# Pneumatic hand rehabilitation glove, left hand

**Who needs it and why**
- People whose hand is weak or stiff after a stroke or injury need to open and close it many times a day, at home.
- We want an air-powered glove, with its air supply, that moves the hand for them.

**What it must do**
- Close and open all five digits under power: each finger by at least 130° from straight, the thumb until it meets the index.
- Carry 0.1 kg at each fingertip, as with a ball or cup, in both directions.
- Close all five digits within 5 s.
- Let the user leave out any digit, for example to practise a pinch of thumb and index.
- Put nothing hard on the palm side.
- Offer simple settings for session time and strength.

**Safety**
- When power fails or is switched off, the glove lets go of the hand, whether it was curling or straightening it.

**Limits**
- Hand: adult, 165 to 190 mm long and 80 to 100 mm wide.
- Worn on the hand: no more than 200 g. Complete set: no more than 750 g.
- Anything that stands on the table: within 180 x 140 x 65 mm, with its connection to the glove plugged in.
- The wearer's wrist can move up to 1 m away from it.
- Any line to the glove survives a 20 N tug.
- Two hours of work away from the mains.

**Must connect to**
- A USB Type-C charger, 5 V.
- An optional second glove for the healthy hand, through a three-pole M8 circular socket.

**Business**
- 30,000 sets a year.
- Middle of the market: many users pay for it themselves, so cost matters, but not ahead of comfort and safety.
- Processes and suppliers are open.

## Design

Two things size this glove: the 0.1 kg at a fingertip, and the air that must reach five digits in 5 s. On a long finger, a load under the fingertip hangs about 102 mm from the first moving fold, so it asks 0.1 x 9.81 x 0.102 = 0.10 N m at the root. The glove's own parts along the finger add about 0.01. Palm up, closing lifts the load; palm down, opening does. Both strokes therefore need 0.11 N m.

## One tube that pushes and pulls

The palm side must stay soft, so the drive lies on the back of each digit. I choose a corrugated tube, held at short intervals by clips that stand on the cloth. Pressure tries to lengthen the tube, the finger's bones can't lengthen, and so the finger curls. Suction shortens the tube and pulls the finger straight.

The alternative is a tube that only pushes, with elastic cord to open the hand. Closing would then have to beat the cord as well: 0.22 N m. At 90 kPa and a 12 mm lever that takes 204 mm² of tube, with a crest of about 20 mm. The ring and little finger tubes start only 21.7 mm apart, so that leaves them almost touching. Suction wins.

The tube has a crest of 18 mm and a root of 11 mm, and its axis runs 13 mm above the cloth. Its effective area is about 150 mm², so 90 kPa pushes with 13.5 N. Over the 12 mm down to the fold line that gives 0.16 N m. Suction of 50 kPa pulls with a little over 7 N against the fingertip in its pocket. The finger's middle lies 23.5 mm under the tube's axis (13, plus 2 of cloth, plus half the pocket's 17), which gives about 0.17 N m. Only the wearer's joints stop the finger at straight, so a stop in the glove or a safe limit on suction has to be settled before release.

Clips stand every 18.5 mm (23 mm at the wrist end of all but the little finger's tube, where the crest is 19.5 mm), and each gap beyond the hand bends by up to 30°. Index, middle and ring have six such folds, 180° in all; thumb and little finger have five, 150°. The thumb's tube sits on a slope of 30° and folds a further 15° round, towards the index.

Full curl is the weak end. Each fold then stretches the cloth by 5.5 mm (30° at 10.5 mm above the bones), and the tube resists too. The curled tip is only about 70 mm from the root, but with the hand hanging down the load still asks 0.07 N m, and the glove's own parts a little more: just under 0.08 in all. At 80 kPa I estimate that 6 N would be left, or 0.07 N m, which falls just short. The relief valve therefore opens at 90 kPa: 0.01 MPa x 150 mm² x 12 mm adds 0.018 N m, and leaves 7.5 N, or 0.09 N m.

## Sections, and how they hold to cloth

The tubes are blow moulded in soft PVC, with 0.6 mm walls in the ribs and 1 mm where clips grip. Hoop stress in the root is 0.1 x 5.2 / 0.6 = 0.9 MPa at 100 kPa. The uneven wall needs a programmed parison, and has to be proved on first shots.

I blow the tube in sections, one a fold, with a 10.1 mm neck solvent-welded 5 mm deep into the next 10.2 mm cuff. A closed tube would have to be forced sideways into its clips, because an 18 mm rib doesn't pass a 12 mm clip bore. Sections let each clip slide onto a bare cuff. Three section types build all five digits. The price is 28 welded laps a glove, every one a possible leak; whole tubes deserve a costing at this volume.

Clips, collars and caps are injection moulded ABS. Nothing stiff is sewn: ABS plates lie inside the glove, and their 2.5 mm pegs pass through punched holes and are cemented into the feet above. Shoulders on the pegs leave the 2 mm cloth squeezed by 20%. Collars and caps take the tube's thrust on two rows of pegs 9 mm apart: 15 x 13 / 9 = 22 N a row at 100 kPa, or 0.5 MPa in the cement. The tip cap's holes stand 16° off square to its mould's pull, so they are drilled in a jig; an angled slide may pay later.

The cloth is faced foam laminate, die cut flat. Only the fingertip pockets are heat-formed. The orange back is 14 strips, with two patterns that serve all three long fingers, and with cross seams clamped under clips. One large panel would save those seams, at the price of a bigger die and more waste between the fingers.

## Leaving a digit out

Electric valves on the glove would weigh 5 x 16 = 80 g. Five plastic stopcocks weigh 12.5 g, and with them I expect a glove of 170 g; with electric valves it would pass 200 g. Valves on the table would need five long hoses at nearly 40 g each. So one hose feeds a small manifold on the back of the hand, and each digit has a bought quarter-turn stopcock.

A plain stopcock would trap the air of a digit that is shut off under pressure or suction, and hold that digit when power fails. So these are vented: shut, they close off the manifold and open the digit's tube to the room. The vent takes up 60° of the barrel, and opens just as the way to the manifold closes. A lever left half way therefore can't trap a digit either.

The manifold's comb is an ABS rod with six barbs, at the same 13 mm height as the tubes, so the four finger hoses run level. The thumb's hose leaves at the wrist side and turns back. All are 4 x 7 mm silicone. The stopcocks are staggered so that shut levers lie beside each other, and a cloth strap covers the finger hoses beyond them.

The manifold case stands on four pegged feet. A 20 N lift at its wrist edge puts 20 x 25.5 / 9 = 57 N on the two rear pegs together, an average of 1.4 MPa in the cement. The peg nearer the hose takes more.

## The pump stays on the table

Pump, three valves and cell weigh 160 g bare, which would nearly double what the hand carries. They go into a white ABS case of 160 x 113 x 57 mm, with 1.3 m of hose.

One diaphragm pump gives 3 L/min, +120 and -55 kPa. Two 3/2 valves, at its outlet and inlet, swap glove and room air. A third valve is shut only while it has current, so loss of power opens the glove to the room. A spring relief valve opens at 90 kPa and passes the whole flow at 100 kPa.

I estimate that closing all five digits by 24° a fold takes 120 ml of free air, or 2.4 s at free flow. Delivery falls under pressure, so I expect about 3.3 s.

A 2,400 mAh cell holds 8.9 Wh and feeds an average of 4 W for 2.2 h. The board hangs in the lid under nine moulded key paddles and an embossed polycarbonate film. Strokes are timed and end early on pump current; there is no pressure sensor.

## From flat cloth to a working set

All sewing comes first, while the glove is only cloth. Each tube is built in a jig with its clips, collar and cap, and leak-tested. It is then pegged down from fingertip to wrist on a flat anvil. The manifold is closed round its comb and hoses, plugged to the tubes and pegged last.

In the unit, sockets, cell and air circuit go into the base; the board goes into the lid. Four screws open the case, and the leads have enough slack for the lid to stand on its front edge while their plugs are pulled. The manifold's two screws are hidden once it is pegged, so that joint isn't serviceable.

## Against the brief

- **130° a finger, thumb to the index:** met by the folds of the four fingers, at 150° for the little finger and 180° for the others; a stiff hand may stop sooner, and the torque it needs has to be measured. The thumb's folds allow 150°, and I expect it to meet the index at about 65°; to be tested.
- **0.1 kg a fingertip:** met near straight, with 0.16 N m closing and 0.17 opening against 0.11. Not shown at full curl with the hand hanging down: an estimated 0.09 N m against just under 0.08 leaves little for the wearer's own finger and the relief valve's tolerance. Tubes, laps and pegs have to be proved at the 100 kPa that the relief valve allows. The push at full bend has to be measured; if it falls short, the tube's area or the valve's setting must rise.
- **All closed in 5 s:** 3.3 s estimated at 24° a fold, where the little finger is still 10° short, and in proportion about 3.6 s at the 26° it needs; to be tested.
- **Any digit left out:** met. The pinch is to be tested on hands.
- **Nothing hard on the palm side:** met; only cloth and hook tape lie there. The plates inside the back touch the skin, and their comfort is to be tried on wearers.
- **Time and strength settings:** provided for, with keys and display windows. Strength is judged from pump current only; how well that holds a level as the cell runs down isn't shown, and has to be measured.
- **Lets go without power:** met. A digit whose stopcock is open empties through the manifold and the third valve, and one that is shut off through its stopcock's vent. Stopcocks with so wide a vent may have to be made to order; their price and weight have to be checked.
- **Hand sizes:** not shown; the one size's clip spacing, pockets and straps have to be checked against hands at both ends of the range.
- **Mass:** glove 170 g and set 675 g, both estimates to be weighed.
- **Size on the table:** met, 160 x 133 x 57 mm over the plugged-in coupling and its hose barb, against 180 x 140 x 65.
- **1 m reach:** met, with 1.3 m of hose.
- **20 N tug:** to be tested, at the rear manifold pegs and at the hose's barbs.
- **Two hours:** 2.2 h by calculation with a new cell, but only 2.0 h once it has lost a tenth of its capacity. An 18650 of higher capacity must replace it; to be tested.
- **USB Type-C and M8 socket:** met in layout; the USB socket, like the displays and key switches, sits on the board and isn't drawn.
- **Volume and price:** moulding and die cutting suit 30,000 sets; the 28 x 30,000 = 840,000 laps a year have still to be timed. Not costed. The laps and strip seams are the first places to save.

design.py (build123d, millimetres) builds the pieces and their assembly, and ends with product, the parts list, where each made piece names the folder of its shop programs. Its other words: bodies: what moves as one, the first standing still; joins: how the copies of a body hold; joints: a tree, each at 0 in the pose drawn; holds_by: the pair that keeps a setting, or hand, or load; flexible: thin and springy; stops: copies that meet at the end of a range; cables: drawn only; order: each copy with the way it comes from, and how far; show: about six seconds of the product at work; stands: false if it is held, hung or bolted down; mounted: what a wall, door or bench holds; slings: cloth or cord fast to two bodies; bends: pressed aside as the other moves; limbs: a latch, tab or flap that bends as part of its piece; yearly: how many are made in a year; spec: the ratings, loads, sizes and flows of such a product; drives: what moves each axis; tools: tool points with their payload. Part 1 of 3:

FILE: design.py
"""Pneumatic hand rehabilitation glove, left hand, drawn as worn, with its pump unit."""

from collections import namedtuple
from functools import cache
from math import acos, atan2, ceil, cos, degrees, hypot, radians, sin, tan

from build123d import *


# The hand's frame: x towards the thumb, y towards the fingertips, z = 0 on the cloth of the back.
HAND_Z = 110
HAND = Pos(0, 0, HAND_Z)
DRAFT = 1
FINE_DRAFT = 0.5
PLAY = 0.2  # a side, between mouldings
ALONG_Y, FROM_BASE = Rot(-90, 0, 0), (Align.CENTER, Align.CENTER, Align.MIN)

AXIS_H = 13
PITCH, CREST_D = 18.5, 18
LONG_PITCH, LONG_CREST_D = 23, 19.5
TIP_CURL = 16
TIP_RIB_PITCH, TIP_CREST_W = 2.9, 1.8  # so wide that the ribs are blown hollow inside the curl
RIBS, CREST_W = 4, 1.7  # so wide that the ribs are blown hollow
ROOT_D, ROOT_LAND, BELLOWS_WALL = 11, 0.3, 0.6
CUFF_D, CUFF_WALL, BOND_PLAY = 12.2, 1, 0.1  # the blow pin sizes the cuff's bore, and the mould the neck that enters it
CUFF_BORE = CUFF_D - 2 * CUFF_WALL
NECK_D = CUFF_BORE - BOND_PLAY
LAP_L, CONE_L = 5, 0.25  # the neck enters the next cuff until its shoulder stops it
FOLD, FOLD_ARM = 30, 12  # what one section bends from straight, and how far under its axis
KNUCKLE_REST = 6.5

# Clips, collars and caps
CLIP_W = 6.5
CLIP_BORE, SOCKET_D = CUFF_D - 0.2, CUFF_D + 0.1  # a clip grips the tube; collars and caps leave room for glue
BAND_W, BAND_H, BAND_R = 17.6, 16.4, 6.4
FOOT_W, FOOT_H = 18.5, 7.5
CLIP_GAP = 5
TUNNEL_W, TUNNEL_H, TUNNEL_Z = 8.4, 3.2, 3.5  # cores out the foot
EDGE_R = 0.5
COLLAR_D, END_WALL = 15.4, 1.3
RIM_W, RIM_STEP = 1.8, 0.15  # the band round a collar's mouth
CAP_D, CAP_WALL, CAP_DEPTH, CAP_HEEL, CAP_HEEL_H, CAP_WAIST = 20.5, 1.2, 4, 7.3, 4, 4
CAP_NOTCH_W, CAP_NOTCH_L, CAP_NOTCH_H = 5, 2.2, 1.6
SOCKET_WALL, SOCKET_LEAD_IN = 1.3, 0.6
RIB_START = CLIP_W / 2 + 0.25
SECTION_JOINT = RIB_START - CONE_L - LAP_L

# Peg plates lie under the cloth. Their pegs pass through punched holes and are cemented in the feet above, so that these go on when all seams are sewn
PEG_D, PEG_L, PEG_SPAN, PEG_HOLE_D = 2.5, 2.6, 13.4, 2.6
PEG_HOLE_L, FOOT_HOLE_L = 2.8, 5.5  # in a tall foot the holes go on, and core it out
SHOULDER_D, SHOULDER_H = 3.2, 1.6  # a peg's shoulder fills its hole in the cloth, and leaves the cloth squeezed by 20%
PEG_BOSS_W, PEG_BOSS_H, PEG_BOSS_R = 4.8, 3.9, 1
PLATE_W, PLATE_T, PLATE_R, PLATE_EDGE_R = 18, 1.2, 3, 0.8  # rounded towards the skin
ROW_PITCH, ANCHOR_L = 9, 14  # collars and caps take the bellows' thrust on two rows of pegs, at heel and toe
ROWS_AT = {"inlet": -3.8, "thumb": 0, "tip": -2.4}  # the middle between the two rows, along the sole

# Hose 4 x 7, and the barb that fits it
HOSE_D, HOSE_BORE, HOSE_GAP = 7, 4, 0.1
BARB_L, BARB_SHANK_D, BARB_CREST_D, BARB_TIP_D, BARB_CONE_L, AIR_BORE = 6.5, 4.6, 5.3, 3.9, 3.5, 2.2
NIPPLE_L, NIPPLE_WALL = 6.2, 1.3
LEAD_IN = 0.3

# Stopcocks, bought
BARREL_D, BARREL_LOW, BARREL_HIGH = 11, 7.5, 5.8
BEAD_D, BEAD_W, BEAD_AT = 11.8, 0.9, (3.8, 5.3)
PLUG_D, PLUG_GRIP = 8.6, 0.04
COCK_VENT_W, COCK_VENT_H = 4.2, 2  # so wide that the vent opens as the way to the manifold closes
LUG_W, LUG_H = 2.4, 1.6  # two lugs end the quarter turn
HUB_D, HUB_LOW, LEVER_TOP = 10, 7.6, 12
LEVER_L, LEVER_ROOT_W, LEVER_TIP_W, LEVER_TIP_H = 27.5, 4.6, 3.6, 3.2
WELLS = ((5.6, 4.6), (3.6, 2.3))  # diameter and floor
COCK_PITCH, COCK_FIRST_X = 19.2, -20.5
# Place along y and heading: each stopcock lies in the line of its hoses, which bend by no less than three diameters, and shut levers lie beside each other
COCKS = {"little": (27, -5), "ring": (30, 3.5), "middle": (30.5, 13), "index": (28, 25)}
THUMB_COCK_BACK = 30

# Manifold
CASE_L, CASE_W, CASE_H, CASE_SEAM, CASE_WALL = 66, 31, 16, 5.5, 1.5
CASE_TOP_R, CASE_LOW_R, CASE_TURN = 2.8, 2, 8
CASE_FEET, CASE_FOOT_D, CASE_FOOT_H = ((-14, 0), (23.5, 2), (-7, 10), (12, 10)), 5.5, 3  # wherever the case stands over the back panel
CASE_PLATE_RIM = 4
MANIFOLD = Pos(-2, -2.5, CASE_FOOT_H) * Rot(0, 0, CASE_TURN)
PORT_Z, PORT_PITCH = AXIS_H - CASE_FOOT_H, 15.5
REAR_PORTS = {"supply": -7, "thumb": 1}
COMB_D, COMB_BORE, COMB_L = 7, 4, 54
COMB_IN_CASE = Pos(0, -2.5) * Rot(0, 0, -CASE_TURN)  # the comb lies square to the hand
STOPPER_L, STOPPER_HEAD_D, STOPPER_HEAD_T, STOPPER_GLUE = 2, 6.2, 1, 0.1
NOTCH_PLAY, NOTCH_TURNS = 0.9, {"little": 0, "ring": 6, "middle": 10, "index": 12}  # the cover's notches follow the hoses
CASE_SCREWS = [COMB_IN_CASE * Pos(x, 7.5) for x in (-PORT_PITCH, PORT_PITCH)]
SADDLE_T, SADDLE_W = 1.1, 9.4
JAW_BORE, JAW_L, JAW_T, JAW_Y = 6.6, 20, 1.2, -5.2  # ribs of base and cover squeeze the rear hoses behind their barbs' crests
SMALL_BOSS_D, SMALL_PILOT_D, SMALL_PILLAR_D, SMALL_HEAD_D, SMALL_CLEAR_D = 4.6, 1.75, 7.4, 4.8, 2.5
SMALL_SEAT_Z = 4

# A drape is a row of parallel folds (flat before it, angle, outer radius).
CLOTH, BINDING_T, HOOK_T = 2, 1, 1.5
Drape = namedtuple("Drape", "frame folds thick")
THUMB_HEADING, THUMB_ROLL = 26.5, 30
THUMB_SKEW = 15  # the thumb folds so much further round, towards the index, as the wearer's joints lead it
RIDGE_AT, RIDGE_R, THENAR_FLAT, THENAR_R = 22, 30, 26, 13
THUMB_ACROSS, THUMB_ALONG = 31.7, 43
SIDE_FRAME, SIDE_R = Pos(-38, 48) * Rot(0, 0, 195), 11
RIDGE_FRAME = Rot(0, 0, -THUMB_HEADING) * Pos(RIDGE_AT, 0)
PALM_DEPTH = RIDGE_R * (1 - cos(radians(THUMB_ROLL))) + THENAR_FLAT * sin(radians(THUMB_ROLL)) + THENAR_R * (1 + cos(radians(THUMB_ROLL)))
SIDE_WALL = PALM_DEPTH + HOOK_T + CLOTH - 2 * SIDE_R
CUFF_RIGHT, CUFF_LEFT, CUFF_R, BINDING_W, BINDING_UNDER = 3.5, 68, 30, 8, 24
BAND_FROM, BAND_REACH, BAND_HOOK_L, BAND_HOOK_W = 26, 64, 30, 26
KNUCKLE_R = 20
TAB_TOP, TAB_LAP = 27.5, 9  # the tab is sewn under the strap
STRAP_TOP, STRAP_R, STRAP_FOLD_AT, STRAP_SEWN = TAB_TOP + CLOTH, 9, -1, 11
TAB_FOLD_AT, TAB_DROP, TAB_R = -6, 80, 5
SLEEVES = {"finger": (29, 19), "little": (23, 16), "thumb": (31, 21)}  # width of the strip, depth of the pocket
TIP_L, TIP_R = 44, 7
LOOP_BACK, SLIT = 7, 8
SEAM_BITE = 3  # pockets and loops stand flush with their strip's edge; the overedge seam takes so much of both
NOTCH_R = 1.5  # where a peg stands in a seam, each side has half of its hole
THREAD_D, STITCH, EDGE_STITCH, WIDE_STITCH, HEM = 0.45, 1.5, 1.4, 3.2, 0.5
STRAP_SEAM = ((-32, 45), (-30, 37.5), (3, 45), (29, 49))
TAB_SEAM = ((-2.5, 79), (12.5, 72), (-1, 52), (-12, 53), (-14, 66))  # round the hook patch, from where the tab lands


def allowance(angle, radius, thick):
    return radians(abs(angle)) * (radius - thick / 2)


def fold_spans(drape):
    """Where each fold begins and ends in the flat pattern."""
    spans, end = [], 0
    for flat, angle, radius in drape.folds:
        start = end + flat
        end = start + allowance(angle, radius, drape.thick)
        spans.append((start, end))
    return spans


def folded(drape, across):
    """The frame on the outer face of the draped cloth, so far across its pattern."""
    place, done = drape.frame, 0
    for (start, end), (_, angle, radius) in zip(fold_spans(drape), drape.folds):
        if across <= start:
            break
        centre = -radius if angle > 0 else radius - drape.thick
        reached = min(across, end)
        place *= Pos(start - done, 0, centre) * Rot(0, angle * (reached - start) / (end - start), 0) * Pos(0, 0, -centre)
        done = reached
    return place * Pos(across - done, 0, 0)


def spot(frame, x=0, y=0, z=0):
    return (frame * Pos(x, y, z)).position


def corner(frame, x, y, radius=0):
    """A corner of a flat pattern, given in a frame."""
    point = spot(frame, x, y)
    return (point.X, point.Y, radius)


def thumb_drape(lift=0, thick=CLOTH):
    return Drape(RIDGE_FRAME, ((0, THUMB_ROLL, RIDGE_R + lift), (THENAR_FLAT, 180 - THUMB_ROLL, THENAR_R + lift)), thick)


def side_drape(lift=0, thick=CLOTH):
    return Drape(SIDE_FRAME, ((0, 90, SIDE_R + lift),), thick)


Digit = namedtuple("Digit", "seat sections rest sleeve")
FINGER = ("Long", "Plain", "Plain", "Plain", "Plain", "Plain", "Tip")
ARCH = (0, KNUCKLE_REST, KNUCKLE_REST, 0, 0, 0, 0)
DIGITS = {
    "index": Digit(Pos(41, 63) * Rot(0, 0, -8), FINGER, ARCH, "finger"),
    "middle": Digit(Pos(17, 72.5) * Rot(0, 0, 1), FINGER, ARCH, "finger"),
    "ring": Digit(Pos(-9, 64) * Rot(0, 0, 3.5), FINGER, ARCH, "finger"),
    "little": Digit(Pos(-29, 50) * Rot(0, 0, 7.5), FINGER[1:], (0, KNUCKLE_REST, 0, 0, 0, 0), "little"),
    "thumb": Digit(folded(thumb_drape(), THUMB_ACROSS) * Pos(0, THUMB_ALONG), ("Long", "Long", *FINGER[3:]), (0,) * 6, "thumb"),
}
FINGERS = tuple(COCKS)
PITCHES = {"Long": LONG_PITCH, "Plain": PITCH}
TIP_ARC_R = RIBS * TIP_RIB_PITCH / radians(TIP_CURL)


def on_tip_arc(turn):
    return Pos(0, RIB_START, -TIP_ARC_R) * Rot(-turn, 0, 0) * Pos(0, 0, TIP_ARC_R)


CAP_ON_SECTION = on_tip_arc(TIP_CURL) * Pos(0, RIB_START)


@cache
def stations(name):
    """Collar, clips and cap of a digit, on the bellows' axis."""
    digit = DIGITS[name]
    places = [digit.seat * Pos(0, 0, AXIS_H)]
    for kind, rest in zip(digit.sections, digit.rest):
        half = Rot(-rest / 2, 0, 0)
        places.append(places[-1] * (CAP_ON_SECTION if kind == "Tip" else half * Pos(0, PITCHES[kind]) * half))
    return places


def sole(name, k):
    """The cloth under a digit's k-th clip."""
    return stations(name)[k] * Pos(0, 0, -AXIS_H)


def cock(name):
    """A stopcock's place: y along the flow, z along the plug."""
    if name == "thumb":
        return stations(name)[0] * Pos(0, -THUMB_COCK_BACK) * Rot(0, 90 - THUMB_ROLL, 0)
    along, heading = COCKS[name]
    point = spot(MANIFOLD, COCK_FIRST_X + FINGERS.index(name) * COCK_PITCH, along)
    return Pos(point.X, point.Y, AXIS_H) * Rot(0, 0, -heading)


TURNED = Rot(0, 0, 180)
FRONT_PORTS = {name: Pos((k - 1.5) * PORT_PITCH, COMB_D / 2) for k, name in enumerate(FINGERS)}
COMB_PORTS = FRONT_PORTS | {name: Pos(x, -COMB_D / 2) * TURNED for name, x in REAR_PORTS.items()}
COMB = MANIFOLD * COMB_IN_CASE * Pos(0, 0, PORT_Z)
COCK_OUT, COCK_IN = Pos(0, BARREL_D / 2), TURNED * Pos(0, BARREL_D / 2)
NIPPLE_BARB = TURNED * Pos(0, CLIP_W / 2 + END_WALL)
THUMB_LOOP = ((4, -37, 10), (23, -48, 5), (42, -41, 1))

# Pump unit: its frame is the middle of its footprint on the table, with the sockets towards -y.
UNIT = Pos(-140, -180) * Rot(0, 0, 90)
UNIT_L, UNIT_W, UNIT_R = 160, 113, 6
UNIT_LOW, UNIT_SEAM, UNIT_TOP = 2.5, 48.5, 57
UNIT_WALL, UNIT_EDGE_R, RIB_T = 3, 4, 1.6
FLOOR_Z, CEILING_Z = UNIT_LOW + UNIT_WALL, UNIT_TOP - UNIT_WALL
TONGUE_T, TONGUE_H = 1.2, 1.5
LID_GROOVES, GROOVE_W, GROOVE_DEPTH = (48, 41, -32, -39, -46), 1.2, 0.3
PANEL_L, PANEL_W, PANEL_Y, PANEL_DEPTH, FILM = 131, 57, 6, 0.4, 0.254  # film of 10 mil
KEY_ROWS, KEY_COLUMNS, TIMER_X = (20, -3), (-53.5, -36.5, -19.5), 19.5
KEYS = {"mirror": (KEY_COLUMNS[0], KEY_ROWS[0]), "mode": (KEY_COLUMNS[1], KEY_ROWS[0]), "massage": (KEY_COLUMNS[2], KEY_ROWS[0]),
        "start": (KEY_COLUMNS[0], KEY_ROWS[1]), "finish": (KEY_COLUMNS[1], KEY_ROWS[1]), "level": (KEY_COLUMNS[2], KEY_ROWS[1]),
        "minus": (TIMER_X, KEY_ROWS[0]), "plus": (TIMER_X, KEY_ROWS[1]), "power": (36.5, sum(KEY_ROWS) / 2)}
KEY_D, KEY_H, KEY_SLOPE = 12.5, 0.35, 45
KEY_FREE_D, KEY_PAD_D = 16, 3.5  # the film lies unglued over a shallow well round each key, and touches a pad on the paddle
PADDLE_W, PADDLE_L, PADDLE_T, PADDLE_SLOT, PIP_D = 6, 15, 1.2, 1.2, 2.5
PADDLE_TOP = UNIT_TOP - PANEL_DEPTH - 0.4  # under the overlay's glue, so that the film doesn't tie a paddle to the lid
# A key sinks 0.45 with about 5 N: 3.4 for the film, 0.7 for the paddle and 1 for the light tactile switch 6 x 6. The gap takes up the scatter of board, switch and lid
SWITCH_H, SWITCH_GAP, SWITCH_TRAVEL = 5, 0.2, 0.25
PIP_Z = UNIT_SEAM + SWITCH_H + SWITCH_GAP
DISPLAY_X, WINDOW_H, WINDOW_R = -1, 11, 1
WINDOWS = ((17, 13), (-3.5, 7))  # place along y, and width
FILTER_L, FILTER_W, FILTER_T, FILTER_Y = 19, 38, 0.5, 6.75
PILLARS = [(x, y) for x in (-73, 73) for y in (-49.5, 49.5)]
PILLAR_D, PILLAR_WELL_D, PILLAR_TOP, SCREW_SEAT_Z = 11, 7.6, UNIT_SEAM - 3, UNIT_SEAM - 5
BOSS_D, PILOT_D, PILOT_END, CLEAR_D = 5.8, 2.35, UNIT_TOP - 1.5, 3.2  # for tapping screws 2.9
FEET, FOOT_D, FOOT_THICK = [(x, y) for x in (-58, 58) for y in (-45, 45)], 10, 3
VENTS, VENT_L, VENT_W = [(25, 8 + 5 * k) for k in range(6)], 20, 2
SOCKET_Z, AIR_X, MIRROR_X, SOCKET_HOLE_D = 22, -20, 20, 8.2
FRONT_WALL = Pos(0, -UNIT_W / 2, UNIT_SEAM) * Rot(DRAFT, 0, 0) * Pos(0, 0, SOCKET_Z - UNIT_SEAM) * Rot(90, 0, 0)
AIR_SEAT, MIRROR_SEAT = FRONT_WALL * Pos(AIR_X, 0), FRONT_WALL * Pos(MIRROR_X, 0)
PANEL_THREAD_D, PANEL_THREAD_PITCH, PANEL_THREAD_L, WASHER_T = 8, 1, 8, 0.5
COUPLING_D, COUPLING_L, LATCH_W, LATCH_L, LATCH_T, LATCH_Y = 11, 8.4, 8, 5.4, 0.6, 6.7
NOSE_D, NOSE_L, GRIP_D, GRIP_L = 6.4, 6.5, 9, 6
FLANGE_D, FLANGE_T, SHELL_D, SHELL_L = 11, 1.5, 9.4, 5.7
TUBE_D, TUBE_BORE, NOZZLE_D, NOZZLE_CREST_D, NOZZLE_L, NOZZLE_BORE = 5, 3, 3.4, 3.8, 6.5, 2.2
BOARD_X, BOARD_Y, BOARD_T, BOARD_R = (-63, 43), (-21, 53.2), 1.6, 2
BOARD_SCREWS = ((-45, 8.5), (-11.5, 8.5), (27, 7.5), (-52, 47), (20, 47), (-10, -16.5))
SWITCH_X, USB_X = -35.5, 2
NOTCH_W, NOTCH_H, EAR_W, EAR_L, PIN_ROOM = 13, 5.2, 12, 2.2, 2.2  # slide switch and USB Type-C socket stand on ears of the board, in notches of the wall
LEAD_Y = -16
LEAD_SOCKETS = {"cell": (-56, 3), "vent valve": (-42, 2), "suction valve": (-25, 2), "pressure valve": (4, 2), "mirror": (20, 2), "pump": (35, 2)}  # place and poles
Series = namedtuple("Series", "name pitch width height plug_h")
JST = {2: Series("PH", 2, 4.5, 6, 6.8), 3: Series("XH", 2.5, 5.75, 7, 7.7)}  # by poles: PH bears 2 A, and the cell's XH 3 A
JST_WALL, JST_FLOOR, JST_GRIP = 0.6, 1.2, 0.05
PUMP = Pos(60.5, -36, 21.5)
MOTOR_D, MOTOR_L, HEAD_D, HEAD_L, NOZZLE_GAP = 24.4, 31, 27, 27, 13
SLEEVE_D, SLEEVE_BORE, SLEEVE_L, CRADLES, CRADLE_D = 31, 24, 28, (7, 23), 29.4  # the foam is squeezed by 29%
PUMP_STOP_L, CELL_STOP_L, STOP_GAP = 14, 8, 0.5
TAPE_T, TAPE_L, TAPE_W = 1, 18, 12
COIL_W, COIL_L, COIL_H, VALVE_D, VALVE_L, VALVE_TUBE_L = 15, 20, 13, 11, 10, 15
VALVE_NC, VALVE_COMMON, VALVE_NO = Pos(0, VALVE_L / 2), Pos(VALVE_D / 2, 0) * Rot(0, 0, -90), Pos(0, -VALVE_L / 2 - COIL_L) * TURNED
RELIEF_D, RELIEF_L = 9, 15
# The common ports of pressure and suction valve go to the pump. With both on, it draws room air and fills the glove; with both off it empties the glove into the room.
# The vent valve is shut only while it has current, so that without power both pressure and suction let the hand go.
# The relief valve holds the glove to 90 kPa, and to 100 at the pump's full flow, however many stopcocks are shut
CROSS = Pos(AIR_X, -10, FLOOR_Z + TAPE_T + COIL_H / 2)
TEE = CROSS * Pos(-TUBE_D - VALVE_TUBE_L, 0)
arm = lambda turn: Rot(0, 0, turn) * Pos(0, TUBE_D / 2)
CROSS_ARMS = {"suction valve": arm(0), "pressure valve": arm(-90), "socket": arm(180), "tee": arm(90)}
TEE_ARMS = {"vent valve": arm(0), "cross": arm(-90), "relief valve": arm(180)}
ARMS = {name: CROSS * place for name, place in CROSS_ARMS.items() if name != "socket"} | {name: TEE * place for name, place in TEE_ARMS.items() if name != "cross"}
TUBE_END = Pos(0, VALVE_TUBE_L) * TURNED
VALVES = {name: ARMS[name] * TUBE_END * port.inverse() for name, port in (("suction valve", VALVE_NO), ("pressure valve", VALVE_NC), ("vent valve", VALVE_NO))}
COIL_PLACES = {name: Pos(0, 0, -CROSS.position.Z) * valve * Pos(0, -(VALVE_L + COIL_L) / 2) for name, valve in VALVES.items()}
FENCES = (("suction valve", -1), ("suction valve", 1), ("pressure valve", -1), ("vent valve", -1))
CELL_D, CELL_L, CELL_RIBS = 18.6, 68, (-22, 22)  # 18650 with its protection board
CELL = Pos(-66, 0, FLOOR_Z + TAPE_T + CELL_D / 2)
WIRE_D, TAG_L, TAG_LEAD = 1.3, 3, 7
# Each lead lies in a loop, so that the lid can stand on its front edge while the plugs are pulled
LEAD_RUNS = {"pump": ((35, -6, 31), (36, 20, 31), (31, 27, 31), (25, 20, 31), (30, -24, 31), (42, -44, 27)),
             "mirror": ((20, -6, 33), (20, 18, 35), (14, 25, 35), (9, 18, 35), (13, -22, 28)),
             "pressure valve": ((4, -6, 32), (3, 30, 28), (10, 38, 27), (18, 31, 26), (36, 4, 24), (41, -7, 21)),
             "suction valve": ((-25, -6, 31), (-26, 32, 28), (-20, 39, 27), (-14, 32, 26), (-13, -2, 25), (-18, -9, 22)),
             "vent valve": ((-42, -6, 31), (-43, 32, 28), (-37, 39, 27), (-31, 32, 26), (-32, -2, 25), (-38, -9, 22)),
             "cell": ((-56, -6, 32), (-57, 16, 32), (-52, 23, 32), (-47, 16, 33), (-50, -30, 28), (-58, -44, 21))}
# The supply hose leaves along the forearm. It is 1.3 m long, for an arm's sweep, and its slack lies coiled on the table
SUPPLY_LEADS, SUPPLY_R = (17, 38), 32
SUPPLY_DROP, SUPPLY_RISE = ((-26, -57, 112), (-64, -112, 82), (-22, -138, 5)), (22, -250, 17)
SLACK_CENTRE, SLACK_R, SLACK_STEP, SLACK_QUARTERS = Pos(52, -203, HOSE_D / 2 + 0.1), 65, 2.2, 10


# ---- Bellows ----

def rib_disc(root_r, crest_r, root_w, crest_w):
    with BuildPart() as disc:
        with BuildSketch() as profile:
            half = [(0, root_w / 2), (root_r, root_w / 2), (crest_r, crest_w / 2)]
            Polygon(*[(r, -y) for r, y in half], *half[::-1], align=None)
            fillet(profile.vertices().group_by(Axis.X)[-1], 0.47 * crest_w)
        revolve(axis=Axis.Y)
    return disc.part


def section_form(kind, hollow=False, beyond=0):
    """The outer form of a bellows section, or the air room in it. Its open ends run on by beyond. The origin is the middle of the clip that holds its cuff."""
    wall, end_wall = (BELLOWS_WALL, CUFF_WALL) if hollow else (0, 0)
    crest_d, crest_w = LONG_CREST_D if kind == "Long" else CREST_D, TIP_CREST_W if kind == "Tip" else CREST_W
    if kind == "Tip":
        step, far = TIP_RIB_PITCH, CAP_ON_SECTION
        ribs = [on_tip_arc(TIP_CURL * (k + 0.5) / RIBS) for k in range(RIBS)]
    else:
        step, far = (PITCHES[kind] - 2 * RIB_START) / RIBS, Pos(0, PITCHES[kind])
        ribs = [Pos(0, RIB_START + (k + 0.5) * step) for k in range(RIBS)]
    root, cuff, neck = ROOT_D / 2 - wall, CUFF_D / 2 - end_wall, NECK_D / 2 - end_wall
    root_w = step * (1 - ROOT_D / 2 / TIP_ARC_R * (kind == "Tip")) - ROOT_LAND  # a tip's ribs stay apart inside its curl
    flanks = 2 * wall * (1 - (root_w - crest_w) / (crest_d - ROOT_D))
    disc = rib_disc(root - ROOT_LAND / 2, crest_d / 2 - wall, root_w - flanks, crest_w - flanks)
    mouth = [(cuff + LEAD_IN, SECTION_JOINT), (cuff, SECTION_JOINT + LEAD_IN)] if hollow else [(cuff, SECTION_JOINT - beyond)]
    with BuildPart() as form:
        with BuildSketch():
            Polygon((0, SECTION_JOINT - beyond), *mouth, (cuff, RIB_START - CONE_L), (root, RIB_START), (0, RIB_START), align=None)
        revolve(axis=Axis.Y)
        with BuildSketch(Plane.XZ.offset(-RIB_START)):
            Circle(root)
        if kind == "Tip":
            revolve(axis=Axis((0, RIB_START, -TIP_ARC_R), (-1, 0, 0)), revolution_arc=TIP_CURL)
            face = CAP_DEPTH - CLIP_W / 2 - end_wall
            end = [(cuff, face - EDGE_R), (cuff - EDGE_R, face)]
        else:
            extrude(amount=-RIBS * step)
            shoulder = (cuff, SECTION_JOINT - end_wall)
            end = [shoulder, (neck, SECTION_JOINT), (neck, SECTION_JOINT + LAP_L + beyond)]
        with BuildSketch(Plane(far)):
            Polygon((0, -RIB_START), (root, -RIB_START), (cuff, CONE_L - RIB_START), *end, (0, end[-1][1]), align=None)
        revolve(axis=Axis(far.position, Plane(far).y_dir))
        with Locations(*ribs):
            add(disc)
    return form.part


def bellows_section(kind):
    outer, room = section_form(kind), section_form(kind, hollow=True)
    with BuildPart() as part:
        add(outer)
        add(room, mode=Mode.SUBTRACT)
    return part.part


def make_plain_section():
    return bellows_section("Plain")


def make_long_section():
    return bellows_section("Long")


def make_tip_section():
    return bellows_section("Tip")


# ---- Clips, collars and caps: the origin is on the bellows' axis ----

def foot_profile():
    with BuildSketch() as foot:
        Polygon((-FOOT_W / 2, -AXIS_H), (FOOT_W / 2, -AXIS_H), (BAND_W / 2, FOOT_H - AXIS_H), (-BAND_W / 2, FOOT_H - AXIS_H), align=None)
        fillet(foot.vertices(), EDGE_R)
    return foot.sketch


def tunnel_profile():
    with BuildSketch() as tunnel:
        with Locations((0, TUNNEL_Z - AXIS_H)):
            RectangleRounded(TUNNEL_W, TUNNEL_H, 1)
    return tunnel.sketch


PEG_ROW = [Pos(x, 0) for x in (-PEG_SPAN / 2, PEG_SPAN / 2)]
PEG_ROWS = [Pos(0, y) * peg for y in (-ROW_PITCH / 2, ROW_PITCH / 2) for peg in PEG_ROW]
CASE_PEGS = [Pos(x, y) for x, y in CASE_FEET]
FOOT_SOLE = Pos(0, 0, -AXIS_H)
CAP_H = AXIS_H + CAP_ON_SECTION.position.Z
# The middle between an anchor's two rows of pegs, on the cloth
ANCHORS = {"inlet": FOOT_SOLE * Pos(0, ROWS_AT["inlet"]), "thumb": FOOT_SOLE * Pos(0, ROWS_AT["thumb"]), "tip": Rot(TIP_CURL, 0, 0) * Pos(0, ROWS_AT["tip"], -CAP_H)}


def peg_holes(sole, pegs, depth=PEG_HOLE_L):
    """Blind holes that rise from a sole."""
    with BuildPart() as holes:
        with BuildSketch(Plane(sole)):
            with Locations(*pegs):
                Circle(PEG_HOLE_D / 2)
        extrude(amount=depth)
    return holes.part


def peg_spurs(root, end, low, top, wider=0):
    """Two bars along y, from a wall to their free end, that hold a row of peg holes."""
    with BuildPart() as spurs:
        with BuildSketch(Plane.XZ.offset(-root)):
            with Locations(*[(way * (PEG_SPAN + wider) / 2, (low + top) / 2) for way in (-1, 1)]):
                RectangleRounded(PEG_BOSS_W + wider, top - low, PEG_BOSS_R)
        extrude(amount=root - end, taper=DRAFT)
    return spurs.part


def peg_plate(plan, pegs):
    """The origin is on the shoulders, level with the cloth's outer face."""
    top = Plane.XY.offset(-SHOULDER_H)
    with BuildPart() as plate:
        with BuildSketch(top):
            add(plan)
        extrude(amount=-PLATE_T, taper=DRAFT)
        fillet(plate.faces().sort_by(Axis.Z)[0].edges(), PLATE_EDGE_R)
        with BuildSketch(top):
            with Locations(*pegs):
                Circle(SHOULDER_D / 2)
        extrude(amount=SHOULDER_H, taper=DRAFT)
        fillet([edge for wire in plate.faces().filter_by(Plane.XY).sort_by(Axis.Z)[1].inner_wires() for edge in wire.edges()], LEAD_IN)
        with BuildSketch():
            with Locations(*pegs):
                Circle(PEG_D / 2)
        extrude(amount=PEG_L)
        chamfer(plate.edges().group_by(Axis.Z)[-1], LEAD_IN)
    return plate.part


def plate_plan(length):
    with BuildSketch() as plan:
        RectangleRounded(PLATE_W, length, PLATE_R)
    return plan.sketch


def make_clip_plate():
    return peg_plate(plate_plan(CLIP_W), PEG_ROW)


def make_anchor_plate():
    return peg_plate(plate_plan(ANCHOR_L), PEG_ROWS)


def make_manifold_plate():
    with BuildSketch() as plan:
        Polygon(*CASE_FEET[:2], *CASE_FEET[:1:-1], align=None)
        offset(amount=CASE_PLATE_RIM)
    return peg_plate(plan.sketch, CASE_PEGS)


def make_clip():
    foot, tunnel, holes = foot_profile(), tunnel_profile(), peg_holes(FOOT_SOLE, PEG_ROW, FOOT_HOLE_L)
    with BuildPart() as clip:
        with BuildSketch(Plane.XZ) as profile:
            RectangleRounded(BAND_W, BAND_H, BAND_R)
            with Locations((-BAND_W / 2, 0)):
                Rectangle(BAND_W / 2, BAND_H / 2, align=(Align.MIN, Align.MAX))
            add(foot)
            Circle(CLIP_BORE / 2, mode=Mode.SUBTRACT)
            with Locations((0, FOOT_H - AXIS_H)):
                Rectangle(FOOT_W, CLIP_GAP, align=Align.MIN, mode=Mode.SUBTRACT)
            fillet([v for v in profile.vertices() if v.X > 0 and abs(v.Y - (FOOT_H + CLIP_GAP - AXIS_H)) < 0.01], EDGE_R)
        extrude(amount=CLIP_W / 2, both=True, taper=DRAFT)
        with BuildSketch(Plane.XZ):
            add(tunnel)
        extrude(amount=CLIP_W / 2, both=True, taper=-DRAFT, mode=Mode.SUBTRACT)
        with Locations(Pos(0, CLIP_W / 2 - LEAD_IN) * ALONG_Y):  # the lead-in by which it slides on a cuff
            Cone(CLIP_BORE / 2, CLIP_BORE / 2 + LEAD_IN, LEAD_IN, align=FROM_BASE, mode=Mode.SUBTRACT)
        add(holes, mode=Mode.SUBTRACT)
    return clip.part


def tube_socket(depth, mouth):
    """The room for a tube's end: its floor lies depth behind the clip's front face, and its mouth, with a lead-in, so far before the floor."""
    floor, radius = CLIP_W / 2 - depth, SOCKET_D / 2
    wide = radius + (mouth - SOCKET_LEAD_IN) * tan(radians(FINE_DRAFT))
    with BuildPart() as room:
        with BuildSketch():
            Polygon((0, floor), (radius, floor), (wide, floor + mouth - SOCKET_LEAD_IN), (wide + SOCKET_LEAD_IN, floor + mouth), (0, floor + mouth), align=None)
        revolve(axis=Axis.Y)
    return room.part


COLLAR_BACK = CLIP_W / 2 + END_WALL


def collar_body():
    foot, mouth = foot_profile(), Plane.XZ.offset(-CLIP_W / 2)
    low = (CLIP_W + END_WALL) * tan(radians(DRAFT)) - AXIS_H
    heels = peg_spurs(-COLLAR_BACK, ROWS_AT["inlet"] - (ROW_PITCH + PEG_BOSS_W) / 2, low, low + PEG_BOSS_H)
    with BuildPart() as body:
        with BuildSketch(mouth):
            Circle(COLLAR_D / 2)
            add(foot)
        extrude(amount=CLIP_W + END_WALL)
        draft(body.faces().sort_by(Axis.Y)[1:-1], mouth, DRAFT)
        with BuildSketch(mouth):
            Circle(COLLAR_D / 2 + RIM_STEP)
        extrude(amount=RIM_W, taper=DRAFT)
        add(heels)
    return body.part


def collar_holes():
    return peg_holes(ANCHORS["inlet"], PEG_ROWS[:2]) + peg_holes(ANCHORS["inlet"], PEG_ROWS[2:], FOOT_HOLE_L)


def make_inlet_collar():
    body, tunnel, socket, holes = collar_body(), tunnel_profile(), tube_socket(CLIP_W, CLIP_W), collar_holes()
    with BuildPart() as collar:
        add(body)
        add(socket, mode=Mode.SUBTRACT)
        with BuildSketch(Plane.XZ.offset(-CLIP_W / 2)):
            add(tunnel)
        extrude(amount=CLIP_W + END_WALL, taper=DRAFT, mode=Mode.SUBTRACT)
        add(holes, mode=Mode.SUBTRACT)
        with Locations(Plane.XZ):
            Hole(BARB_CREST_D / 2 + PLAY)
    return collar.part


def arch_block(inset, lean, height, depth):
    """An arch that is closed towards +y and stands on a sole which rises by lean."""
    radius = CAP_D / 2 - inset
    with BuildPart() as block:
        with BuildSketch(Plane.XZ.offset(CAP_HEEL)):
            Circle(radius)
            Rectangle(2 * radius, CAP_D, align=(Align.CENTER, Align.MAX))
        extrude(amount=-(CAP_HEEL + depth - CLIP_W / 2 + END_WALL * (not inset)), taper=DRAFT)
        fillet(block.faces().sort_by(Axis.Y)[-1].edges().sort_by(Axis.Z)[1:], EDGE_R if inset else CAP_WALL)
        split(bisect_by=Plane(Rot(lean, 0, 0) * Pos(0, 0, inset - height)))
    return block.part


def behind_arch():
    """What is cut from an arch's open side: its cheeks run back to a heel."""
    with BuildPart() as waste:
        with BuildSketch(Plane.YZ):
            rim, far = 0.3 - CLIP_W / 2, 3 * CAP_D
            Polygon((rim, far), (-far, far), (-far, -far), (0.5 - CAP_HEEL, -far), (0.5 - CAP_HEEL, CAP_HEEL_H - AXIS_H), (rim, -CAP_WAIST), align=None)
        extrude(amount=far, both=True)
    return waste.part


ARCHES = {"tip": (TIP_CURL, CAP_H, CAP_DEPTH), "thumb": (DRAFT, AXIS_H - CAP_HEEL * tan(radians(DRAFT)), CLIP_W)}


def arch_spurs(kind, row):
    """What holds the peg holes: at the heel (row -1) inside the cheeks, at the toe (row 1) before the end wall."""
    floor, sole = ARCHES[kind][-1] - CLIP_W / 2, ANCHORS[kind]
    top = spot(sole, y=(row * ROW_PITCH + PEG_D) / 2, z=PEG_BOSS_H).Z
    if row < 0:
        return peg_spurs(floor, -CAP_HEEL, -2 * AXIS_H, top, PEG_BOSS_W)
    return peg_spurs(floor, spot(sole, y=(ROW_PITCH + PEG_BOSS_W) / 2).Y, -2 * AXIS_H, top)


def arch_outside(kind):
    lean, height, _ = ARCHES[kind]
    block, toes = arch_block(0, *ARCHES[kind]), arch_spurs(kind, 1)
    with BuildPart() as outside:
        add(block)
        add(toes)
        split(bisect_by=Plane(Rot(lean, 0, 0) * Pos(0, 0, -height)))
        if kind == "tip":
            with BuildSketch(Plane.XZ.offset(CLIP_W / 2 - CAP_DEPTH - END_WALL + CAP_NOTCH_L)):
                with Locations((0, CAP_D / 2 - CAP_NOTCH_H)):
                    Rectangle(CAP_NOTCH_W, CAP_NOTCH_W, align=(Align.CENTER, Align.MIN))
            extrude(amount=-CAP_DEPTH, taper=-DRAFT, mode=Mode.SUBTRACT)
        else:
            with BuildSketch(Plane.XZ.offset(CAP_HEEL)):
                Circle(CAP_D / 2 + RIM_STEP)
            extrude(amount=CLIP_W / 2 - CAP_HEEL - RIM_W - 0.3, taper=DRAFT)
    return outside.part


def arch_cup(kind):
    outer, room, waste, heels = arch_outside(kind), arch_block(CAP_WALL, *ARCHES[kind]), behind_arch(), arch_spurs(kind, -1)
    depth = ARCHES[kind][-1]
    mouth = depth - 0.8
    socket = tube_socket(depth, mouth)
    with BuildPart() as hollow:
        add(room)
        add(heels, mode=Mode.SUBTRACT)
        with BuildSketch(Plane.XZ.offset(CLIP_W / 2 - depth)):
            Circle(SOCKET_D / 2 + SOCKET_WALL)
        extrude(amount=mouth, taper=FINE_DRAFT, mode=Mode.SUBTRACT)
    with BuildPart() as cup:
        add(outer)
        add(hollow.part, mode=Mode.SUBTRACT)
        with Locations(TURNED):
            add(socket, mode=Mode.SUBTRACT)
        add(waste, mode=Mode.SUBTRACT)
    return cup.part


def make_tip_cap():
    cup, holes = arch_cup("tip"), peg_holes(ANCHORS["tip"], PEG_ROWS)
    with BuildPart() as cap:
        add(cup)
        add(holes, mode=Mode.SUBTRACT)
    return cap.part


def make_thumb_collar():
    cup, holes = arch_cup("thumb"), peg_holes(ANCHORS["thumb"], PEG_ROWS)
    with BuildPart() as collar:
        add(cup)
        add(holes, mode=Mode.SUBTRACT)
        with Locations(Plane.XZ):
            Hole(BARB_CREST_D / 2 + PLAY)
    return collar.part


# ---- Air fittings ----

@cache
def barb(root):
    """A barb along +y for 4 mm hose; its shank begins so far before the origin."""
    with BuildPart() as part:
        with BuildSketch():
            crest = BARB_L - BARB_CONE_L
            Polygon((0, -root), (BARB_SHANK_D / 2, -root), (BARB_SHANK_D / 2, crest), (BARB_CREST_D / 2, crest), (BARB_TIP_D / 2, BARB_L), (0, BARB_L), align=None)
        revolve(axis=Axis.Y)
    return part.part


def air_way(start, end):
    """The bore through a barb, which widens towards its tip."""
    with BuildPart() as way:
        with BuildSketch(Plane.XZ.offset(-end)):
            Circle(AIR_BORE / 2)
        extrude(amount=end - start, taper=FINE_DRAFT)
    return way.part


def nipple_room():
    with BuildPart() as room:
        with BuildSketch(Plane.XZ.offset(CLIP_W / 2 - NIPPLE_L)):
            Circle(NECK_D / 2 - NIPPLE_WALL)
        extrude(amount=NIPPLE_L - NIPPLE_WALL, taper=DRAFT)
        fillet(room.faces().sort_by(Axis.Y)[0].edges(), EDGE_R)
    return room.part


def make_inlet_nipple():
    stem, room, way = barb(END_WALL), nipple_room(), air_way(-END_WALL - NIPPLE_WALL, BARB_L)
    with BuildPart() as nipple:
        with BuildSketch():
            back, front, flange, plug = -CLIP_W / 2, NIPPLE_L - CLIP_W / 2, CUFF_D / 2, NECK_D / 2  # the flange is glued on the collar's floor, and the cuff slides over the plug up to it
            Polygon((0, back), (BARB_CREST_D / 2 + 2 * PLAY, back), (flange - LEAD_IN, back + 0.05), (flange, back + LEAD_IN), (flange, SECTION_JOINT), (plug, SECTION_JOINT),
                    (plug, front - SOCKET_LEAD_IN), (plug - SOCKET_LEAD_IN / 2, front), (0, front), align=None)
        revolve(axis=Axis.Y)
        add(room, mode=Mode.SUBTRACT)
        with Locations(NIPPLE_BARB):
            add(stem)
            add(way, mode=Mode.SUBTRACT)
    return nipple.part


def make_stopcock_body():
    spout, way = barb(BARREL_D / 4), air_way(-BARREL_D / 2, BARB_L)
    with BuildPart() as body:
        with BuildSketch(Plane.XY.offset(-BARREL_LOW)):
            Circle(BARREL_D / 2)
        extrude(amount=BARREL_LOW + BARREL_HIGH + LUG_H)
        with Locations(*[(0, 0, z) for z in BEAD_AT]):
            Cylinder(BEAD_D / 2, BEAD_W)
        with Locations(COCK_IN, COCK_OUT):
            add(spout)
            add(way, mode=Mode.SUBTRACT)
        Hole((PLUG_D - PLUG_GRIP) / 2)
        with Locations((0, -COCK_VENT_H / 2)):  # the vent, through one side of the barrel
            Box(BARREL_D, COCK_VENT_W, COCK_VENT_H, align=(Align.MAX, Align.MIN, Align.CENTER), mode=Mode.SUBTRACT)
        with BuildSketch(Plane.XY.offset(BARREL_HIGH)):  # the lugs run in two quarters of the rim
            Circle(PLUG_D / 2 + 0.1)
            with Locations(Pos(LUG_W / 2, -LUG_W / 2), TURNED * Pos(LUG_W / 2, -LUG_W / 2)):
                Rectangle(BARREL_D, BARREL_D, align=(Align.MAX, Align.MIN))
        extrude(amount=LUG_H, mode=Mode.SUBTRACT)
    return body.part


def lever_well():
    with BuildPart() as well:
        for diameter, floor in WELLS:
            with BuildSketch(Plane.XY.offset(LEVER_TOP)):
                Circle(diameter / 2)
            extrude(amount=floor - LEVER_TOP, taper=DRAFT)
    return well.part


def make_stopcock_plug():
    well = lever_well()
    with BuildPart() as plug:
        with BuildSketch(Plane.XY.offset(LEVER_TOP)) as lever:
            half = [(LEVER_TIP_W / 2, -LEVER_L / 2), (LEVER_ROOT_W / 2, 0), (LEVER_TIP_W / 2, LEVER_L / 2)]
            Polygon(*half, *[(-x, -y) for x, y in half], align=None)
            fillet([v for v in lever.vertices() if abs(v.Y) > HUB_D], LEVER_TIP_W / 2 - 0.3)
            Circle(HUB_D / 2)
            fillet([v for v in lever.vertices() if abs(hypot(v.X, v.Y) - HUB_D / 2) < 0.01 and abs(v.X) < LEVER_ROOT_W], 3)
        extrude(amount=HUB_LOW - LEVER_TOP)
        fillet(plug.faces().sort_by(Axis.Z)[-1].edges(), EDGE_R)
        with BuildSketch(Plane.YZ):  # the wings rise towards their tips
            Polygon((HUB_D / 2 + 1, HUB_LOW), (LEVER_L / 2, HUB_LOW), (LEVER_L / 2, LEVER_TOP - LEVER_TIP_H), align=None)
            mirror(about=Plane.YZ)
        extrude(amount=HUB_D, both=True, mode=Mode.SUBTRACT)
        with BuildSketch(Plane.XY.offset(HUB_LOW)):
            Circle(PLUG_D / 2)
        extrude(amount=1 - BARREL_LOW - HUB_LOW)
        with BuildSketch(Plane.XY.offset(BARREL_HIGH)):
            Rectangle(LUG_W, BARREL_D)
        extrude(amount=HUB_LOW - BARREL_HIGH)
        add(well, mode=Mode.SUBTRACT)
        with Locations(Plane.XZ):
            Hole(AIR_BORE / 2)
        with Locations((0, -COCK_VENT_H / 2)):  # a pocket that faces the digit's hose at every turn of the lever, and joins it to the vent when shut
            Box(BARREL_D, BARREL_D, COCK_VENT_H, align=(Align.MIN, Align.MIN, Align.CENTER), mode=Mode.SUBTRACT)
    return plug.part


def comb_passage():
    with BuildPart() as passage:
        with BuildSketch(Plane.YZ):
            Circle(COMB_BORE / 2 - COMB_L / 2 * tan(radians(FINE_DRAFT)))
        extrude(amount=COMB_L / 2, both=True, taper=-FINE_DRAFT)
    return passage.part


def make_manifold_comb():
    spout, way, passage = barb(COMB_D / 3), air_way(-COMB_D / 2, BARB_L), comb_passage()
    with BuildPart() as comb:
        Cylinder(COMB_D / 2, COMB_L, rotation=(0, 90, 0))
        with Locations(*COMB_PORTS.values()):
            add(spout)
            add(way, mode=Mode.SUBTRACT)
        add(passage, mode=Mode.SUBTRACT)
    return comb.part


def make_comb_stopper():
    with BuildPart() as stopper:
        radius = COMB_BORE / 2 - 0.03
        Cone(radius, radius - STOPPER_L * tan(radians(FINE_DRAFT)), STOPPER_L, align=FROM_BASE)
        chamfer(stopper.faces().sort_by(Axis.Z)[-1].edges(), LEAD_IN)
        with BuildSketch(Plane.XY.offset(-STOPPER_HEAD_T)):  # the head stops on the comb's end, short of the outer port
            Circle(STOPPER_HEAD_D / 2)
        extrude(amount=STOPPER_HEAD_T, taper=DRAFT)
    return stopper.part


# ---- Manifold case ----

def case_form(way, inset=0):
    """The cover (way 1) or the base (way -1) as a solid; with an inset, the room inside it."""
    depth, edge = (CASE_H - CASE_SEAM, CASE_TOP_R) if way > 0 else (CASE_SEAM, CASE_LOW_R)
    with BuildPart() as form:
        with BuildSketch(Plane.XY.offset(CASE_SEAM)):
            SlotOverall(CASE_L - 2 * inset, CASE_W - 2 * inset)
        extrude(amount=way * (depth - inset), taper=DRAFT)
        fillet(form.faces().sort_by(Axis.Z)[-1 if way > 0 else 0].edges(), edge - inset)
    return form.part


def hose_jaw(root_z):
    """A rib from the floor or the ceiling to the middle of the rear hoses."""
    with BuildPart() as jaw:
        with BuildSketch(Plane.XY.offset(root_z)):
            with Locations(COMB_IN_CASE * Pos(sum(REAR_PORTS.values()) / 2, JAW_Y)):
                Rectangle(JAW_L, JAW_T)
        extrude(amount=PORT_Z - root_z + (0.1 if root_z > PORT_Z else -0.1), taper=FINE_DRAFT)
        with Locations(*[COMB_IN_CASE * Pos(x, JAW_Y, PORT_Z) * ALONG_Y for x in REAR_PORTS.values()]):
            Cylinder(JAW_BORE / 2, 2 * JAW_T, mode=Mode.SUBTRACT)
    return jaw.part


SADDLES = [COMB_IN_CASE * Pos(x, 0) for x in (-PORT_PITCH, PORT_PITCH)]
NOTCHES = [(COMB_IN_CASE * FRONT_PORTS[name] * Pos(0, BARB_L) * Rot(0, 0, -turn) * Pos(0, -BARB_L), HOSE_D + 2 * NOTCH_PLAY) for name, turn in NOTCH_TURNS.items()] + [
    (COMB_IN_CASE * Pos(sum(REAR_PORTS.values()) / 2, -COMB_D / 2) * TURNED, REAR_PORTS["thumb"] - REAR_PORTS["supply"] + HOSE_D + 2 * NOTCH_PLAY)]


def make_manifold_cover():
    outer, room, jaw = case_form(1), case_form(1, CASE_WALL), hose_jaw(CASE_H - CASE_WALL)
    ceiling = Plane.XY.offset(CASE_H - CASE_WALL)
    with BuildPart() as cover:
        add(outer)
        add(room, mode=Mode.SUBTRACT)
        for place, width in NOTCHES:
            with BuildSketch(Plane(place * Rot(90, 0, 0))) as mouth:
                low, top = CASE_SEAM - 1, PORT_Z + HOSE_D / 2 + 0.1
                Polygon((-width / 2 - PLAY, low), (width / 2 + PLAY, low), (width / 2, top), (-width / 2, top), align=None)
                fillet(mouth.vertices().group_by(Axis.Y)[-1], HOSE_D / 2)
            extrude(amount=-CASE_W, mode=Mode.SUBTRACT)
        with BuildSketch(ceiling):
            with Locations(*CASE_SCREWS):
                Circle(SMALL_BOSS_D / 2)
        extrude(amount=CASE_SEAM - ceiling.origin.Z, taper=FINE_DRAFT)
        with BuildSketch(Plane.XY.offset(CASE_SEAM)):
            with Locations(*CASE_SCREWS):
                Circle(SMALL_PILOT_D / 2)
        extrude(amount=ceiling.origin.Z - CASE_SEAM - 1, mode=Mode.SUBTRACT)
        with BuildSketch(ceiling):  # ribs that keep the comb in its saddles
            with Locations(*SADDLES):
                Rectangle(SADDLE_T, COMB_D)
        extrude(amount=PORT_Z + COMB_D / 2 + PLAY - ceiling.origin.Z, taper=FINE_DRAFT)
        add(jaw)
    return cover.part


def screw_wells():
    with BuildPart() as wells:
        with BuildSketch():
            with Locations(*CASE_SCREWS):
                Circle(SMALL_HEAD_D / 2)
        extrude(amount=SMALL_SEAT_Z, taper=DRAFT)
    return wells.part

def manifold_outside():
    """The base's outer form, on four feet that take the manifold plate's pegs."""
    form, wells, holes = case_form(-1), screw_wells(), peg_holes(Pos(0, 0, -CASE_FOOT_H), CASE_PEGS)
    with BuildPart() as outside:
        add(form)
        with BuildSketch():
            with Locations(*CASE_PEGS):
                Circle(CASE_FOOT_D / 2)
        extrude(amount=-CASE_FOOT_H, taper=DRAFT)
        add(holes, mode=Mode.SUBTRACT)
        add(wells, mode=Mode.SUBTRACT)
    return outside.part


def make_manifold_base():
    outer, room, wells, jaw = manifold_outside(), case_form(-1, CASE_WALL), screw_wells(), hose_jaw(CASE_WALL)
    floor = Plane.XY.offset(CASE_WALL)
    with BuildPart() as base:
        add(outer)
        add(room, mode=Mode.SUBTRACT)
        with BuildSketch(floor):
            with Locations(*CASE_SCREWS):
                Circle(SMALL_PILLAR_D / 2)
        extrude(amount=CASE_SEAM + 1 - CASE_WALL, taper=DRAFT)
        with BuildSketch(Plane.XY.offset(CASE_SEAM)):  # the cover's bosses centre in these
            with Locations(*CASE_SCREWS):
                Circle((SMALL_BOSS_D + PLAY) / 2)
        extrude(amount=1, taper=-10, mode=Mode.SUBTRACT)
        add(wells, mode=Mode.SUBTRACT)
        with Locations(*CASE_SCREWS):
            Hole(SMALL_CLEAR_D / 2)
        with BuildSketch(floor):  # saddles for the comb
            with Locations(*SADDLES):
                Rectangle(SADDLE_T, SADDLE_W)
        extrude(amount=PORT_Z - 2 - CASE_WALL, taper=FINE_DRAFT)
        with Locations(COMB_IN_CASE * Pos(0, 0, PORT_Z)):
            Cylinder(COMB_D / 2, COMB_L, rotation=(0, 90, 0), mode=Mode.SUBTRACT)
        add(jaw)
    return base.part


# ---- Hoses, cut from the coil and drawn as they lie ----

def two_arcs(start, out, end, into):
    """Two arcs that lead smoothly from one point and heading to another."""
    chord, spread = end - start, 2 * (1 - out.dot(into))
    along = chord.dot(out + into)
    leg = chord.dot(chord) / (along + (along ** 2 + spread * chord.dot(chord)) ** 0.5)
    middle = (start + end + (out - into) * leg) / 2
    return [TangentArc(start, middle, tangent=out), TangentArc(end, middle, tangent=-into)]


@cache
def swelling():
    """What a barb raises on the 4 x 7 hose, whose section keeps its area."""
    over = lambda d: (HOSE_D ** 2 - HOSE_BORE ** 2 + d ** 2) ** 0.5 / 2
    crest, inside = BARB_L - BARB_CONE_L, HOSE_D / 2 - EDGE_R
    with BuildPart() as ring:
        with BuildSketch() as profile:
            Polygon((inside, HOSE_GAP), (over(BARB_SHANK_D), HOSE_GAP), (over(BARB_SHANK_D), crest - 1.2), (over(BARB_CREST_D), crest + 0.3), (HOSE_D / 2 - 0.1, BARB_L - 0.1),
                    (inside, BARB_L - 0.1), align=None)
            fillet(profile.vertices().sort_by(Axis.X)[-1], HOSE_D / 2)
        revolve(axis=Axis.Y)
    return ring.part


def pipe(path, start, end, d=HOSE_D, bore=HOSE_BORE):
    ring = swelling()
    with BuildPart() as part:
        with BuildSketch(Plane(spot(start, y=HOSE_GAP), z_dir=Plane(start).y_dir)):
            Circle(d / 2)
            Circle(bore / 2, mode=Mode.SUBTRACT)
        sweep(path=path)
        if d == HOSE_D:
            with Locations(start, end):
                add(ring)
    return part.part


def straight_hose(length, d=HOSE_D, bore=HOSE_BORE):
    return pipe(Line((0, HOSE_GAP), (0, length - HOSE_GAP)), Location(), Pos(0, length) * TURNED, d, bore)


def hose(start, end, via=(), d=HOSE_D, bore=HOSE_BORE):
    """From the root of one barb to the root of another."""
    points = [spot(start, y=BARB_L), *map(Vector, via), spot(end, y=BARB_L)]
    headings = [Plane(start).y_dir, *[((b - a).normalized() + (c - b).normalized()).normalized() for a, b, c in zip(points, points[1:], points[2:])], -Plane(end).y_dir]
    with BuildLine() as path:
        Line(spot(start, y=HOSE_GAP), points[0])
        for k in range(len(points) - 1):
            add(two_arcs(points[k], headings[k], points[k + 1], headings[k + 1]))
        Line(points[-1], spot(end, y=HOSE_GAP))
    return pipe(path.wire(), start, end, d, bore)


def make_feed_hose(name):
    return hose(COMB * COMB_PORTS[name], cock(name) * COCK_IN, THUMB_LOOP if name == "thumb" else ())


def make_branch_hose(name):
    return hose(cock(name) * COCK_OUT, stations(name)[0] * NIPPLE_BARB)


def make_thumb_branch_hose():
    return straight_hose(THUMB_COCK_BACK - BARREL_D / 2 - CLIP_W / 2 - END_WALL)


# ---- Cloth: a pattern is its corners (x, y, radius), its thickness, its drapes and its holes for pegs ----

Pattern = namedtuple("Pattern", "corners thick drapes holes", defaults=((),))


def outline(corners):
    with BuildSketch() as flat:
        Polygon(*[c[:2] for c in corners], align=None)
        for x, y, radius in corners:
            if radius:
                fillet(flat.vertices().sort_by_distance((x, y, 0))[0], radius)
    return flat.sketch.face()


def between(face, start, end, reach=500):
    patch = face & Face(Wire.make_polygon([(start, -reach), (end, -reach), (end, reach), (start, reach)]))
    return patch.faces() if patch else []


def rolled(patch, drape, start, end, turn):
    """The part of a pattern that lies in a fold, lofted round it."""
    count, ribs = 3 + ceil(turn / 8), []
    for k in range(count + 1):
        across = start + (end - start) * k / count
        x = min(max(across, start + 1e-5), end - 1e-5)
        near, far = sorted(v.Y for v in (patch & Edge.make_line((x, -500), (x, 500))).vertices())
        ribs.append(folded(drape, across) * Wire.make_polygon([(0, near, 0), (0, far, 0), (0, far, -drape.thick), (0, near, -drape.thick)]))
    return Solid.make_loft(ribs)


def on_cloth(pattern, x, y):
    """The frame on the outer face of the draped cloth, at a point of its pattern."""
    for drape in pattern.drapes:
        point = spot(drape.frame.inverse(), x, y)
        if point.X > drape.folds[0][0]:
            return folded(drape, point.X) * Pos(0, point.Y)
    return Pos(x, y)


def cloth(pattern):
    """The pattern cut out, with its outer face on z = 0, and draped."""
    base, down, patches = outline(pattern.corners), (0, 0, -pattern.thick), []
    for drape in pattern.drapes:
        spans = fold_spans(drape)
        flat = ShapeList(between(drape.frame.inverse() * base, spans[0][0], 500)).sort_by_distance((spans[0][0], 0, 0))[0]
        for (start, end), (_, angle, _), (following, _) in zip(spans, drape.folds, [*spans[1:], (500, 0)]):
            cuts = [start, *sorted({round(v.X, 4) for v in flat.vertices() if start + 0.01 < v.X < end - 0.01}), end]
            for a, b in zip(cuts, cuts[1:]):
                patches += [rolled(patch, drape, a, b, abs(angle) * (b - a) / (end - start)) for patch in between(flat, a, b)]
            patches += [folded(drape, end) * Pos(-end, 0) * Solid.extrude(patch, down) for patch in between(flat, end, following)]
        base = (base - drape.frame * flat).face()
    with BuildPart() as piece:
        add(Solid.extrude(base, down).fuse(*patches, glue=True, tol=1e-3) if patches else Solid.extrude(base, down))
        for x, y in pattern.holes:
            with Locations(on_cloth(pattern, x, y)):
                Hole(SHOULDER_D / 2, 2 * pattern.thick)
    return piece.part


def punched(frame, pegs=PEG_ROW):
    return [tuple((frame * peg).position)[:2] for peg in pegs]


def notched(frame):
    """The corners of a clip's two notches, in an edge that runs along the frame's x with the cloth on its left."""
    half = SHOULDER_D / 2
    return [corner(frame * peg, *point) for peg in PEG_ROW for point in ((-half, 0), (-half, half, NOTCH_R), (half, half, NOTCH_R), (half, 0))]


def on_digit(name, side, along, radius=0):
    """A corner on a finger's strip: side -1 is its left edge, 1 its right."""
    return corner(DIGITS[name].seat, side * SLEEVES[DIGITS[name].sleeve][0] / 2, along, radius)


def knuckle(name):
    """The drape of a finger's knuckle strip, and how far along the pattern its clips stand."""
    digit, half = DIGITS[name], radians(KNUCKLE_REST / 2)
    flat, first = PITCH / 2 / cos(half) - (AXIS_H + KNUCKLE_R) * tan(half), PITCHES[digit.sections[0]]
    runs = [first + flat] + [2 * flat] * (digit.rest.count(KNUCKLE_REST) - 1)
    drape = Drape(digit.seat * Rot(0, 0, 90), [(run, KNUCKLE_REST, KNUCKLE_R) for run in runs], CLOTH)
    return drape, [first, *[end + flat for _, end in fold_spans(drape)]]


def knuckle_pattern(name, right, left):
    """A knuckle strip: its right and left edges up to the last clip."""
    seat, (drape, (*clips, end)) = DIGITS[name].seat, knuckle(name)
    corners = [*right, on_digit(name, 1, end), *notched(seat * Pos(0, end) * TURNED), on_digit(name, -1, end), *left]
    return Pattern(corners, CLOTH, [drape], [hole for along in clips for hole in punched(seat * Pos(0, along))])


def cuff_apex(inset, radius):
    """Where the two straight runs of the cuff's edge meet."""
    right = Axis(spot(RIDGE_FRAME, 0, CUFF_RIGHT + inset), Plane(RIDGE_FRAME).x_dir)
    point = right.intersect(Axis(spot(SIDE_FRAME, 0, CUFF_LEFT - inset), Plane(SIDE_FRAME).x_dir))
    return (point.X, point.Y, radius)


def strap_drape():
    """Over the stopcocks, down to the shoulder of the little finger's side, and round it."""
    rise, inner = STRAP_TOP - STRAP_R + SIDE_R, STRAP_R - CLOTH
    distance = hypot(STRAP_FOLD_AT, rise)
    lean = acos((SIDE_R - inner) / distance)
    angle = degrees(lean + atan2(STRAP_FOLD_AT, rise))
    return Drape(SIDE_FRAME, ((STRAP_FOLD_AT, angle, STRAP_R), (distance * sin(lean), 90 - angle, SIDE_R + CLOTH)), CLOTH)


def tab_drape():
    """Down from the strap until it lies on its hooks on the thumb's slope."""
    drape = lambda wall: Drape(RIDGE_FRAME, ((TAB_FOLD_AT, TAB_DROP, TAB_R), (wall, THUMB_ROLL - TAB_DROP, TAB_R)), CLOTH)
    slope = Plane(folded(thumb_drape(), THUMB_ACROSS))
    height = slope.to_local_coords(spot(Pos(0, 0, TAB_TOP) * folded(drape(0), THUMB_ACROSS))).Z
    return drape((height - HOOK_T - CLOTH) / sin(radians(TAB_DROP - THUMB_ROLL)))


def strip_pattern(width):
    """From one clip, past the next, to the third."""
    corners = [(-width / 2, 0, 0), *notched(Location()), (width / 2, 0, 0), (width / 2, 2 * PITCH, 0), *notched(Pos(0, 2 * PITCH) * TURNED), (-width / 2, 2 * PITCH, 0)]
    return Pattern(corners, CLOTH, [], punched(Pos(0, PITCH)))


def tip_edge(width, right=0, left=0):
    """Round a digit's tip, from so far back on its left to so far back on its right."""
    return [(-width / 2, -left, 0), (-width / 2, TIP_L, TIP_R), (width / 2, TIP_L, TIP_R), (width / 2, -right, 0)]


def tip_pattern(width):
    cap = Pos(0, PITCH + CAP_ON_SECTION.position.Y + ROWS_AT["tip"])
    return Pattern([*notched(Location()), *tip_edge(width)[::-1]], CLOTH, [], punched(Pos(0, PITCH)) + punched(cap, PEG_ROWS))


def patch_pattern(length, width, thick):
    return Pattern([(x * length / 2, y * width / 2, 2) for x, y in ((-1, -1), (1, -1), (1, 1), (-1, 1))], thick, [])
